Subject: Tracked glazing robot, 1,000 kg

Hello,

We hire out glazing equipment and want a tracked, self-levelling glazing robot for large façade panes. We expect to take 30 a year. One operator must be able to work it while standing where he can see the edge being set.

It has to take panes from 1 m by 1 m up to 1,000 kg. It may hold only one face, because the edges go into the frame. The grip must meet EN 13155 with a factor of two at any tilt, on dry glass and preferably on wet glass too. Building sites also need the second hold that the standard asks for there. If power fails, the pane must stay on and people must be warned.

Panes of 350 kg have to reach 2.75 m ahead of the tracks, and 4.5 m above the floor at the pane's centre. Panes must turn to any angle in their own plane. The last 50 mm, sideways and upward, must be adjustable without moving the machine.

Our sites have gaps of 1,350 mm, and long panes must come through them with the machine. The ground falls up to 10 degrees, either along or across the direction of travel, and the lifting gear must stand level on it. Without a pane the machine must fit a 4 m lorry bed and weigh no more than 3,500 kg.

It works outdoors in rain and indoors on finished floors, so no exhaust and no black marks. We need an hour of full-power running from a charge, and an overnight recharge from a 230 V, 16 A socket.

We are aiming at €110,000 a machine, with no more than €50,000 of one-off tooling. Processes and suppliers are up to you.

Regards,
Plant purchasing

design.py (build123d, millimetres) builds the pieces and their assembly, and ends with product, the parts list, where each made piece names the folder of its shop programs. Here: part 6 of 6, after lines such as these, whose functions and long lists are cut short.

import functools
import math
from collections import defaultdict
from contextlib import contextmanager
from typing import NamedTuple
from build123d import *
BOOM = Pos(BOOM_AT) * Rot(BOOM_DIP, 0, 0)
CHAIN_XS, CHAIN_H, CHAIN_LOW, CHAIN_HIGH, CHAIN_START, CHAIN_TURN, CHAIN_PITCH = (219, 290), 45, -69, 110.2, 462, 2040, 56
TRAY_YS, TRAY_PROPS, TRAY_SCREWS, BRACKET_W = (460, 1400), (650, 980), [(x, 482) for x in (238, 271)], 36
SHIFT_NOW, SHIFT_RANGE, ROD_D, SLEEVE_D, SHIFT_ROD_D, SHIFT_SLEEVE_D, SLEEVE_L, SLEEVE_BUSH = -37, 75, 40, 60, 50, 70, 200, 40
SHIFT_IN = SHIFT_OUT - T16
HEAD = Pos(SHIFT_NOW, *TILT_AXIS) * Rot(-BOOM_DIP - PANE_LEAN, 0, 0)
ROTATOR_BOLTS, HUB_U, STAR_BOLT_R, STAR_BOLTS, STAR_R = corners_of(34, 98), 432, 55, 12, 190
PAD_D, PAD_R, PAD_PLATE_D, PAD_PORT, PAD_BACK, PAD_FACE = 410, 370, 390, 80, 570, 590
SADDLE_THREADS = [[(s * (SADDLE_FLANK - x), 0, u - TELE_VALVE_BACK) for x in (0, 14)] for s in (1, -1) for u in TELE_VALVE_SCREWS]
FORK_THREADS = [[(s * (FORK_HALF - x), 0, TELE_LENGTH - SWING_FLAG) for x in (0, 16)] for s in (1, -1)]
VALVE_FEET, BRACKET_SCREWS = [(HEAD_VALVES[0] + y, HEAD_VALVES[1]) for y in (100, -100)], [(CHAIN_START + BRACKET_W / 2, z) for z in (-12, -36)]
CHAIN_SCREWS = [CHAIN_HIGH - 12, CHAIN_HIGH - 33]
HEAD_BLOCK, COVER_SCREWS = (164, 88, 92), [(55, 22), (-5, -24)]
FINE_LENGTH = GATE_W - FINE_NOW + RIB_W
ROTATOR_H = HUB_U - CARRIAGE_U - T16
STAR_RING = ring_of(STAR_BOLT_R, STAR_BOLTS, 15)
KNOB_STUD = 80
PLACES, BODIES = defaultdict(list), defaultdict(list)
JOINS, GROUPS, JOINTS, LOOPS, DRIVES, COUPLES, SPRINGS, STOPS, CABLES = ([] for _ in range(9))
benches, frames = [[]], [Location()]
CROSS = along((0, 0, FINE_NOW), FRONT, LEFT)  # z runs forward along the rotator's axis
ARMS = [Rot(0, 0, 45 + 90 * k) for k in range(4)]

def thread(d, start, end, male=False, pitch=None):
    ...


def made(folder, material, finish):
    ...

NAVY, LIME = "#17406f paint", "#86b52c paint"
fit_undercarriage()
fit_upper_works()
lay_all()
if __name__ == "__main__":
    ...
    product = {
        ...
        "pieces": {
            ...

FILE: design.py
            "Boom sensor": {"bought": "boom angle and draw-wire length sensor 24 V, CAN, 4 m", "finish": "black plastic", "material": "aluminium", "grams": 1300},
            "Middle bottom": made("middle_bottom", "structural steel S355", NAVY),
            "Middle top": made("middle_top", "structural steel S355", NAVY),
            "Middle web": made("middle_web", "structural steel S355", NAVY),
            "Middle collar": made("middle_collar", "structural steel S355", NAVY),
            "Rod lug": made("rod_lug", "structural steel S355", NAVY),
            "Guide arm": made("guide_arm", "structural steel S355", NAVY),
            "Tail pad": made("tail_pad", "PA6", "white plastic"),
            "Pad stop": made("pad_stop", "structural steel S355", NAVY),
            "Pad shim": made("pad_shim", "stainless steel 304", "stainless steel"),
            "Chain guide": made("chain_guide", "mild steel S235", NAVY),
            "Inner tube": made("inner_tube", "structural steel S355", NAVY),
            "Anchor cheek": made("anchor_cheek", "structural steel S355", NAVY),
            "Lug boss": made("lug_boss", "structural steel S355", NAVY),
            "Tip cheek": made("tip_cheek", "structural steel S355", NAVY),
            "Shift sleeve": made("shift_sleeve", "structural steel S355", NAVY),
            "Tow spacer": made("tow_spacer", "structural steel S355", NAVY),
            "Tow arm": made("tow_arm", "structural steel S355", NAVY),
            "Shift barrel": {"bought": "hydraulic cylinder 40/25 x 150, 250 bar, with holding valves", "finish": NAVY, "material": "steel", "grams": 1900},
            "Shift rod": {"bought": "hydraulic cylinder 40/25 x 150, 250 bar, with holding valves", "finish": "chrome", "material": "steel", "grams": 1000, "threads": [thread(12, (0, 0, SHIFT_IN + SHIFT_NOW), (0, 0, SHIFT_IN + SHIFT_NOW - 26))]},
            "Head valve block": {"bought": "valve block 24 V, 5 proportional sections, CAN", "finish": NAVY, "material": "aluminium", "grams": 6500, "threads": [thread(6, (-x, y, HEAD_BLOCK[2]), (-x, y, HEAD_BLOCK[2] - 14)) for x, y in COVER_SCREWS]},
            "Chain bracket": made("chain_bracket", "mild steel S235", "zinc steel"),
            "Valve cover": made("valve_cover", "steel DC01", NAVY),
            "Mouth pad": made("mouth_pad", "PA6", "white plastic"),
            "Brass insert": {"bought": "INSERT M6x8"},
            "Middle keeper": made("middle_keeper", "structural steel S355", NAVY),
            "Outer keeper": made("outer_keeper", "structural steel S355", NAVY),
            "Telescope barrel": {"bought": "hydraulic cylinder 63/40 x 1100, 250 bar, on head trunnions, with a rod fork, pipes and a valve saddle", "finish": NAVY, "material": "steel", "grams": 13000, "threads": [thread(8, *ends) for ends in SADDLE_THREADS]},
            "Telescope rod": {"bought": "hydraulic cylinder 63/40 x 1100, 250 bar, on head trunnions, with a rod fork, pipes and a valve saddle", "finish": "chrome", "material": "steel", "grams": 13000, "threads": [thread(8, *ends) for ends in FORK_THREADS]},
            "Telescope valve": {"bought": "flanged double holding and sequence valve G3/8, 250 bar", "finish": "zinc steel", "material": "steel", "grams": 2200},
            "Trunnion arm": made("trunnion_arm", "structural steel S355", NAVY),
            "Rod pin": made("rod_pin", "alloy steel 42CrMo4", "zinc steel"),
            "Rod flag": made("swing_flag", "structural steel S355", "zinc steel"),
            "Chain fixed run": {"bought": "polyamide energy chain 45 x 71, pitch 56, with end brackets", "finish": "black plastic", "material": "PA6", "grams": 2300, "threads": [thread(6, (y, CHAIN_LOW, x - CHAIN_XS[0]), (y, CHAIN_LOW + 8, x - CHAIN_XS[0])) for x, y in TRAY_SCREWS]},
            "Chain moving run": {"bought": "polyamide energy chain 45 x 71, pitch 56, with end brackets", "finish": "black plastic", "material": "PA6", "grams": 1900, "threads": [thread(6, (BRACKET_SCREWS[0][0], z, 71), (BRACKET_SCREWS[0][0], z, 64)) for z in CHAIN_SCREWS]},
            "Boom pin": made("boom_pin", "alloy steel 42CrMo4", "zinc steel"),
            "Boom washer": made("boom_washer", "phosphor bronze", "bronze"),
            "Cross beam": made("cross_beam", "structural steel S355", NAVY),
            "Trunnion lug": made("trunnion_lug", "structural steel S355", NAVY),
            "Shift plate": made("shift_plate", "structural steel S355", NAVY),
            "Link boss": made("link_boss", "structural steel S355", NAVY),
            "Beam plug": {"bought": "ribbed plug for a 35 mm bore", "finish": "black plastic", "material": "HDPE", "grams": 8},
            "Shift guide rod": made("shift_guide_rod", "alloy steel 42CrMo4", "chrome"),
            "Rod cap": made("rod_cap", "steel C45", "zinc steel"),
            "Lower member": made("lower_member", "structural steel S355", NAVY),
            "Frame post": made("frame_post", "structural steel S355", NAVY),
            "Upper member": made("upper_member", "structural steel S355", NAVY),
            "Crescent": made("crescent", "structural steel S355", NAVY),
            "Tilt boss": made("tilt_boss", "structural steel S355", NAVY),
            "Swing tie": made("swing_tie", "structural steel S355", NAVY),
            "Head sensor": {"bought": "single-axis inclinometer 24 V, CAN, IP69", "finish": "black plastic", "material": "PA6", "grams": 200},
            "Lower gate plate": made("lower_gate_plate", "structural steel S355", NAVY),
            "Hinge tube": made("hinge_tube", "structural steel S355", NAVY),
            "Gate post": made("gate_post", "structural steel S355", NAVY),
            "Swing lever": made("swing_lever", "structural steel S355", NAVY),

            "Upper gate plate": made("upper_gate_plate", "structural steel S355", NAVY),
            "Carriage plate": made("carriage_plate", "structural steel S355", NAVY),
            "Upper rib": made("upper_rib", "structural steel S355", NAVY),
            "Lower rib": made("lower_rib", "structural steel S355", NAVY),
            "Lift sleeve": made("lift_sleeve", "structural steel S355", NAVY),
            "Rotator housing": {"bought": "7 inch slewing drive, worm gearbox 57:1 with orbital motor", "finish": "black paint", "material": "cast iron", "grams": 20000, "threads": [thread(12, (*p, 0), (*p, 24)) for p in ROTATOR_BOLTS]},
            "Rotator ring": {"bought": "7 inch slewing drive, worm gearbox 57:1 with orbital motor", "finish": "steel", "material": "steel", "grams": 8000, "threads": [thread(10, (*p, ROTATOR_H), (*p, ROTATOR_H - 26)) for p in STAR_RING]},
            "Rear star": made("rear_star", "structural steel S355", "zinc steel"),
            "Hub spacer": made("hub_spacer", "aluminium 6061-T6", "aluminium"),
            "Pad arm": made("pad_arm", "structural steel S355", "zinc steel"),
            "Crush sleeve": made("crush_sleeve", "structural steel S355", "zinc steel"),
            "Sling post": made("sling_post", "structural steel S355", "zinc steel"),
            "Front star": made("front_star", "structural steel S355", "zinc steel"),
            "Union body": {"bought": "two-passage rotary union for vacuum, on its own ball bearings, with a torque arm and two elbows", "finish": "aluminium", "material": "aluminium", "grams": 350},
            "Union spindle": {"bought": "two-passage rotary union for vacuum, on its own ball bearings, with a torque arm and two elbows", "finish": "aluminium", "material": "aluminium", "grams": 700},
            "Lift guide rod": made("lift_guide_rod", "steel C45", "chrome"),
            "Rod shim": made("rod_shim", "stainless steel 304", "stainless steel"),
            "Fine lift barrel": {"bought": "hydraulic cylinder 50/25 x 200, 250 bar, with holding valves", "finish": NAVY, "material": "steel", "grams": 2700, "threads": [thread(12, (0, 0, 0), (0, 0, 20))]},
            "Fine lift rod": {"bought": "hydraulic cylinder 50/25 x 200, 250 bar, with holding valves", "finish": "chrome", "material": "steel", "grams": 1400, "threads": [thread(12, (0, 0, FINE_LENGTH), (0, 0, FINE_LENGTH - 24))]},
            "Gate washer": made("gate_washer", "phosphor bronze", "bronze"),
            "Gate spacer": made("gate_spacer", "mild steel S235", "zinc steel"),
            "Gate pin": made("gate_pin", "alloy steel 42CrMo4", "zinc steel"),
            "Swing barrel": {"bought": "hydraulic cylinder 63/30 x 120, 250 bar, with holding valves", "finish": NAVY, "material": "steel", "grams": 3100},
            "Swing rod": {"bought": "hydraulic cylinder 63/30 x 120, 250 bar, with holding valves", "finish": "chrome", "material": "steel", "grams": 1800},
            "Swing rod pin": made("swing_rod_pin", "alloy steel 42CrMo4", "zinc steel"),
            "Swing flag": made("swing_flag", "structural steel S355", "zinc steel"),
            "Swing base pin": made("swing_base_pin", "alloy steel 42CrMo4", "zinc steel"),
            "Tilt shaft": made("tilt_shaft", "alloy steel 42CrMo4", "zinc steel"),
            "Knuckle bar": made("knuckle_bar", "alloy steel 42CrMo4", NAVY),
            "Tilt barrel": {"bought": "hydraulic cylinder 80/45 x 450, 250 bar, on trunnions, with holding valves", "finish": NAVY, "material": "steel", "grams": 20000},
            "Tilt rod": {"bought": "hydraulic cylinder 80/45 x 450, 250 bar, on trunnions, with holding valves", "finish": "chrome", "material": "steel", "grams": 12000},
            "Rocker": made("rocker", "structural steel S355", NAVY),
            "Link spacer": made("link_spacer", "mild steel S235", "zinc steel"),
            "Link pin": made("link_pin", "alloy steel 42CrMo4", "zinc steel"),
            "Trunnion pin": made("trunnion_pin", "alloy steel 42CrMo4", "zinc steel"),
            "Pin flag": made("pin_flag", "structural steel S355", "zinc steel"),
            "Curved link": made("curved_link", "structural steel S355", NAVY),
            "Pad slider": made("pad_slider", "structural steel S355", "zinc steel"),
            "Slider seat": made("slider_seat", "structural steel S355", "zinc steel"),
            "Knob boss": made("knob_boss", "structural steel S355", "zinc steel"),
            "Star knob": {"bought": "star knob 50 mm with M10 x 80 steel stud", "finish": "black plastic", "material": "PA6", "grams": 80, "threads": [thread(10, (0, 0, 0), (0, 0, KNOB_STUD), male=True)]},
            "Ball stem": made("ball_stem", "alloy steel 42CrMo4", "zinc steel"),
            "Ball socket": made("ball_socket", "steel C45", "zinc steel"),
            "Pad spring": made("pad_spring", "stainless steel 304", "stainless steel"),  # spring-temper wire
            "Pad flange": made("pad_flange", "structural steel S355", "zinc steel"),
            "Pad hub": made("pad_hub", "structural steel S355", "zinc steel"),
            "Pad plate": made("pad_plate", "aluminium 6061-T6", "aluminium"),
            "Pad rubber": made("pad_rubber", "rubber NBR", "#9c9c96 rubber"),
            "Pad coupling": {"bought": "vacuum quick coupling, elbow, M12 with sealing ring and gauze strainer", "finish": "brass", "material": "brass", "grams": 60, "threads": [thread(12, (0, 0, 0), (0, 0, -8), male=True)]},
            "Pane": {"bought": "float glass pane 1000 x 1500 x 8", "finish": "clear", "material": "glass", "grams": 30000, "prop": True},
            "Bush 30x15": {"bought": "self-lubricating bush 30x36x15, high-strength bronze with graphite plugs", "finish": "bronze", "material": "bronze", "grams": 41},
            "Bush 30x25": {"bought": "ISO 4379 bronze bush 30x36x25 with oil grooves", "finish": "bronze", "material": "bronze", "grams": 68},
            "Bush 35x15": {"bought": "self-lubricating bush 35x41x15, high-strength bronze with graphite plugs", "finish": "bronze", "material": "bronze", "grams": 47},
            "Bush 35x50": {"bought": "self-lubricating bush 35x41x50, high-strength bronze with graphite plugs", "finish": "bronze", "material": "bronze", "grams": 157},
            "Bush 40x15": {"bought": "self-lubricating bush 40x46x15, high-strength bronze with graphite plugs", "finish": "bronze", "material": "bronze", "grams": 53},
            "Bush 40x40": {"bought": "maintenance-free slide bush 40x46x40, bronze with a PTFE lining", "finish": "bronze", "material": "bronze", "grams": 142},
            "Bush 50x30": {"bought": "self-lubricating bush 50x58x30, high-strength bronze with graphite plugs", "finish": "bronze", "material": "bronze", "grams": 178},
            "Bush 50x40": {"bought": "maintenance-free slide bush 50x58x40, bronze with a PTFE lining", "finish": "bronze", "material": "bronze", "grams": 238},
            "Bush 60x50": {"bought": "self-lubricating bush 60x70x50, high-strength bronze with graphite plugs", "finish": "bronze", "material": "bronze", "grams": 430},
            "Button screw M6x10": {"bought": "ISO7380 M6x10"},
            "Button screw M6x12": {"bought": "ISO7380 M6x12"},
            "Button screw M6x14": {"bought": "ISO7380 M6x14"},
            "Button screw M8x12": {"bought": "ISO7380 M8x12"},
            "Cap screw M10x30": {"bought": "ISO4762 M10x30"},
            "Cap screw M10x40": {"bought": "ISO4762 M10x40"},
            "Cap screw M10x60": {"bought": "ISO4762 M10x60"},
            "Cap screw M12x35": {"bought": "ISO4762 M12x35"},
            "Cap screw M16x90": {"bought": "ISO4762 M16x90"},
            "Cap screw M3x8": {"bought": "ISO4762 M3x8"},
            "Cap screw M4x12": {"bought": "ISO4762 M4x12"},
            "Cap screw M6x100": {"bought": "ISO4762 M6x100"},
            "Cap screw M6x16": {"bought": "ISO4762 M6x16"},
            "Cap screw M6x20": {"bought": "ISO4762 M6x20"},
            "Cap screw M8x14": {"bought": "ISO4762 M8x14"},
            "Cap screw M8x16": {"bought": "ISO4762 M8x16"},
            "Cap screw M8x20": {"bought": "ISO4762 M8x20"},
            "Cap screw M8x45": {"bought": "ISO4762 M8x45"},
            "Flange bolt M16x35": {"bought": "DIN 6921 flange bolt M16x35", "finish": "zinc steel", "material": "steel", "grams": 112, "threads": [thread(16, (0, 0, 0), (0, 0, -35), male=True)]},
            "Hex bolt M10x100": {"bought": "ISO4017 M10x100"},
            "Hex bolt M10x25": {"bought": "ISO4017 M10x25"},
            "Hex bolt M10x80": {"bought": "ISO4017 M10x80"},
            "Hex bolt M12x220": {"bought": "ISO4017 M12x220"},
            "Hex bolt M12x25": {"bought": "ISO4017 M12x25"},
            "Hex bolt M12x35": {"bought": "ISO4017 M12x35"},
            "Hex bolt M16x35": {"bought": "ISO4017 M16x35"},
            "Hex bolt M16x100": {"bought": "ISO4017 M16x100"},
            "Hex bolt M6x10": {"bought": "ISO4017 M6x10"},
            "Hex bolt M6x16": {"bought": "ISO4017 M6x16"},
            "Hex bolt M6x20": {"bought": "ISO4017 M6x20"},
            "Hex bolt M8x25": {"bought": "ISO4017 M8x25"},
            "Lock nut M10": {"bought": "ISO7040 M10"},
            "Lock nut M20": {"bought": "ISO7040 M20"},
            "Lock nut M6": {"bought": "ISO7040 M6"},
            "Set screw M6x16": {"bought": "ISO4026 M6x16"},
            "Set screw M8x25": {"bought": "ISO4026 M8x25"},
            "Sunk screw M10x25": {"bought": "ISO10642 M10x25"},
            "Sunk screw M12x35": {"bought": "ISO10642 M12x35"},
            "Sunk screw M6x14": {"bought": "ISO10642 M6x14"},
            "Threaded rod M10x470": {"bought": "ROD M10x470"},
        },
        "bodies": BODIES,
        "joins": JOINS,
        "joints": JOINTS,
        "loops": LOOPS,
        "couples": COUPLES,
        "stops": STOPS,
        "springs": SPRINGS,
        "drives": DRIVES,
        # Supply: four 6 V 400 Ah batteries in series give 24 V.
        #   Power rail, 24 V 250 A, 50 mm2: batteries, fuse, isolator, main contactor, pump motor (4.5 kW, 230 A at the peak), and back.
        #   Control rail, 24 V, 4 mm2: from behind the isolator through a 25 A branch fuse to the controller board, and back by the return stud.
        #   On the board each pump (7.5 A), the oil valves (10 A), the logic, the sounder and every lead that leaves the box has a fuse of its own.
        #   The board makes 5 V 0.5 A for its logic, and holds a 9 V lithium cell for the alarm.
        #   Charger, 230 V from the inlet; its 24 V 40 A reach the batteries through a 50 A branch fuse. The inlet's earth has its own screw on the deck.
        # Drives: each hydraulic motor and cylinder, or the pair that extends the boom, has a proportional valve section and two hoses.
        #   Deck valve bank (24 V 1.5 A and CAN): lift and telescope.
        #   Chassis valves (24 V 3 A and CAN, through the slip ring): the travel motors with their pressure-released brakes, legs, pitch and slew.
        #   The swivel brings them pressure and return; its third passage leads the travel motors' case drains, by a gallery of their own, to the top of the tank.
        #   Head valve block (24 V 2 A and CAN, through the energy chain): shift, tilt, swing, fine lift, rotation.
        # Board outputs: two vacuum pumps (3 A each), two release valves, the alarm's relay, the contactor's coil and the two stop relays.
        # Board inputs, analogue: the lift cylinder's two pressures, the two vacuum sensors, the battery, the alarm's cell and the release line.
        # On CAN, with 24 V: radio receiver, deck inclinometer and boom sensor; the head sensor by way of the head valve block;
        #   the slew encoder and both leg sensors through the swivel's slip ring (0.15 A).
        #   The slew angle turns the deck's tilt into pitch and roll for levelling; with the leg angles it picks the load chart.
        #   Travel, shift, swing, fine lift and rotation are steered by eye, and the cylinders' ends are their stops.
        # Stop: the button and the receiver's stop contacts lie in series in each of two channels, each with a force-guided relay that the board reads back.
        #   The relays' contacts, in series, feed the contactor's coil, the three valve blocks and the release; pumps and alarm stay live.
        # Release: a valve vents only while the stop relays are in, the receiver's two-hand contact is closed and the processor switches its transistor.
        # Alarm: it sounds unless the processor, under its watchdog, holds a relay in. Without 24 V the cell feeds it through the filters' vacuum switches.
        "cables": CABLES,
        # Vacuum: two circuits, each from its pump through non-return valve, tank, filter with water bowl and union to two opposite pads.
        #   The pads alone carry the rated load, at any tilt and turn. Each pump starts at VACUUM_START and stops at VACUUM_STOP.
        #   While either circuit is short of VACUUM_ALARM, the alarm sounds and the controller lets the pane only be set down.
        #   On building sites, panes over 500 kg travel with two crossed safety straps on the cross's posts. These carry nothing, and come off for setting.
        # Load chart, under three quarters of what tips it, by reach, slew angle and leg angles. With the boom level, drawn in and at full reach:
        #   ahead 1000 and 400 kg; abeam and astern 1000 and 230 kg on spread legs, 700 and 100 kg with the legs drawn under. One payload is listed
        "tools": [{"on": "Front star-1", "at": [round(v, 1) for v in (BOOM * HEAD * CROSS * Pos(0, 0, PAD_FACE)).position], "payload_kg": 1000}],
        "carries": [{"on": [f"Pad plate-{k}" for k in range(1, len(ARMS) + 1)], "newtons": 9810}],
        "spec": {"grams": 3_065_000, "volts": 24, "watts": 4500},
        "order": [*GROUPS, *benches[0]],
        "show": [
            {"move": {"left travel": -120, "right travel": -120, "left leg": 22, "right leg": 22}, "seconds": 1.1},
            {"move": {"lift": 45, "tilt": 47.5, "pitch": 3}, "seconds": 1.3},
            {"move": {"slew": 20, "first stage": 300, "second stage": 300, "rotation": 90, "pitch": 0}, "seconds": 1.4},
            {"move": {"swing": 50, "shift": 60, "fine lift": 120}, "seconds": 1.1},
            {"move": {"swing": 0, "slew": 0, "shift": 0, "fine lift": 70}, "seconds": 1.1},
        ],
    }
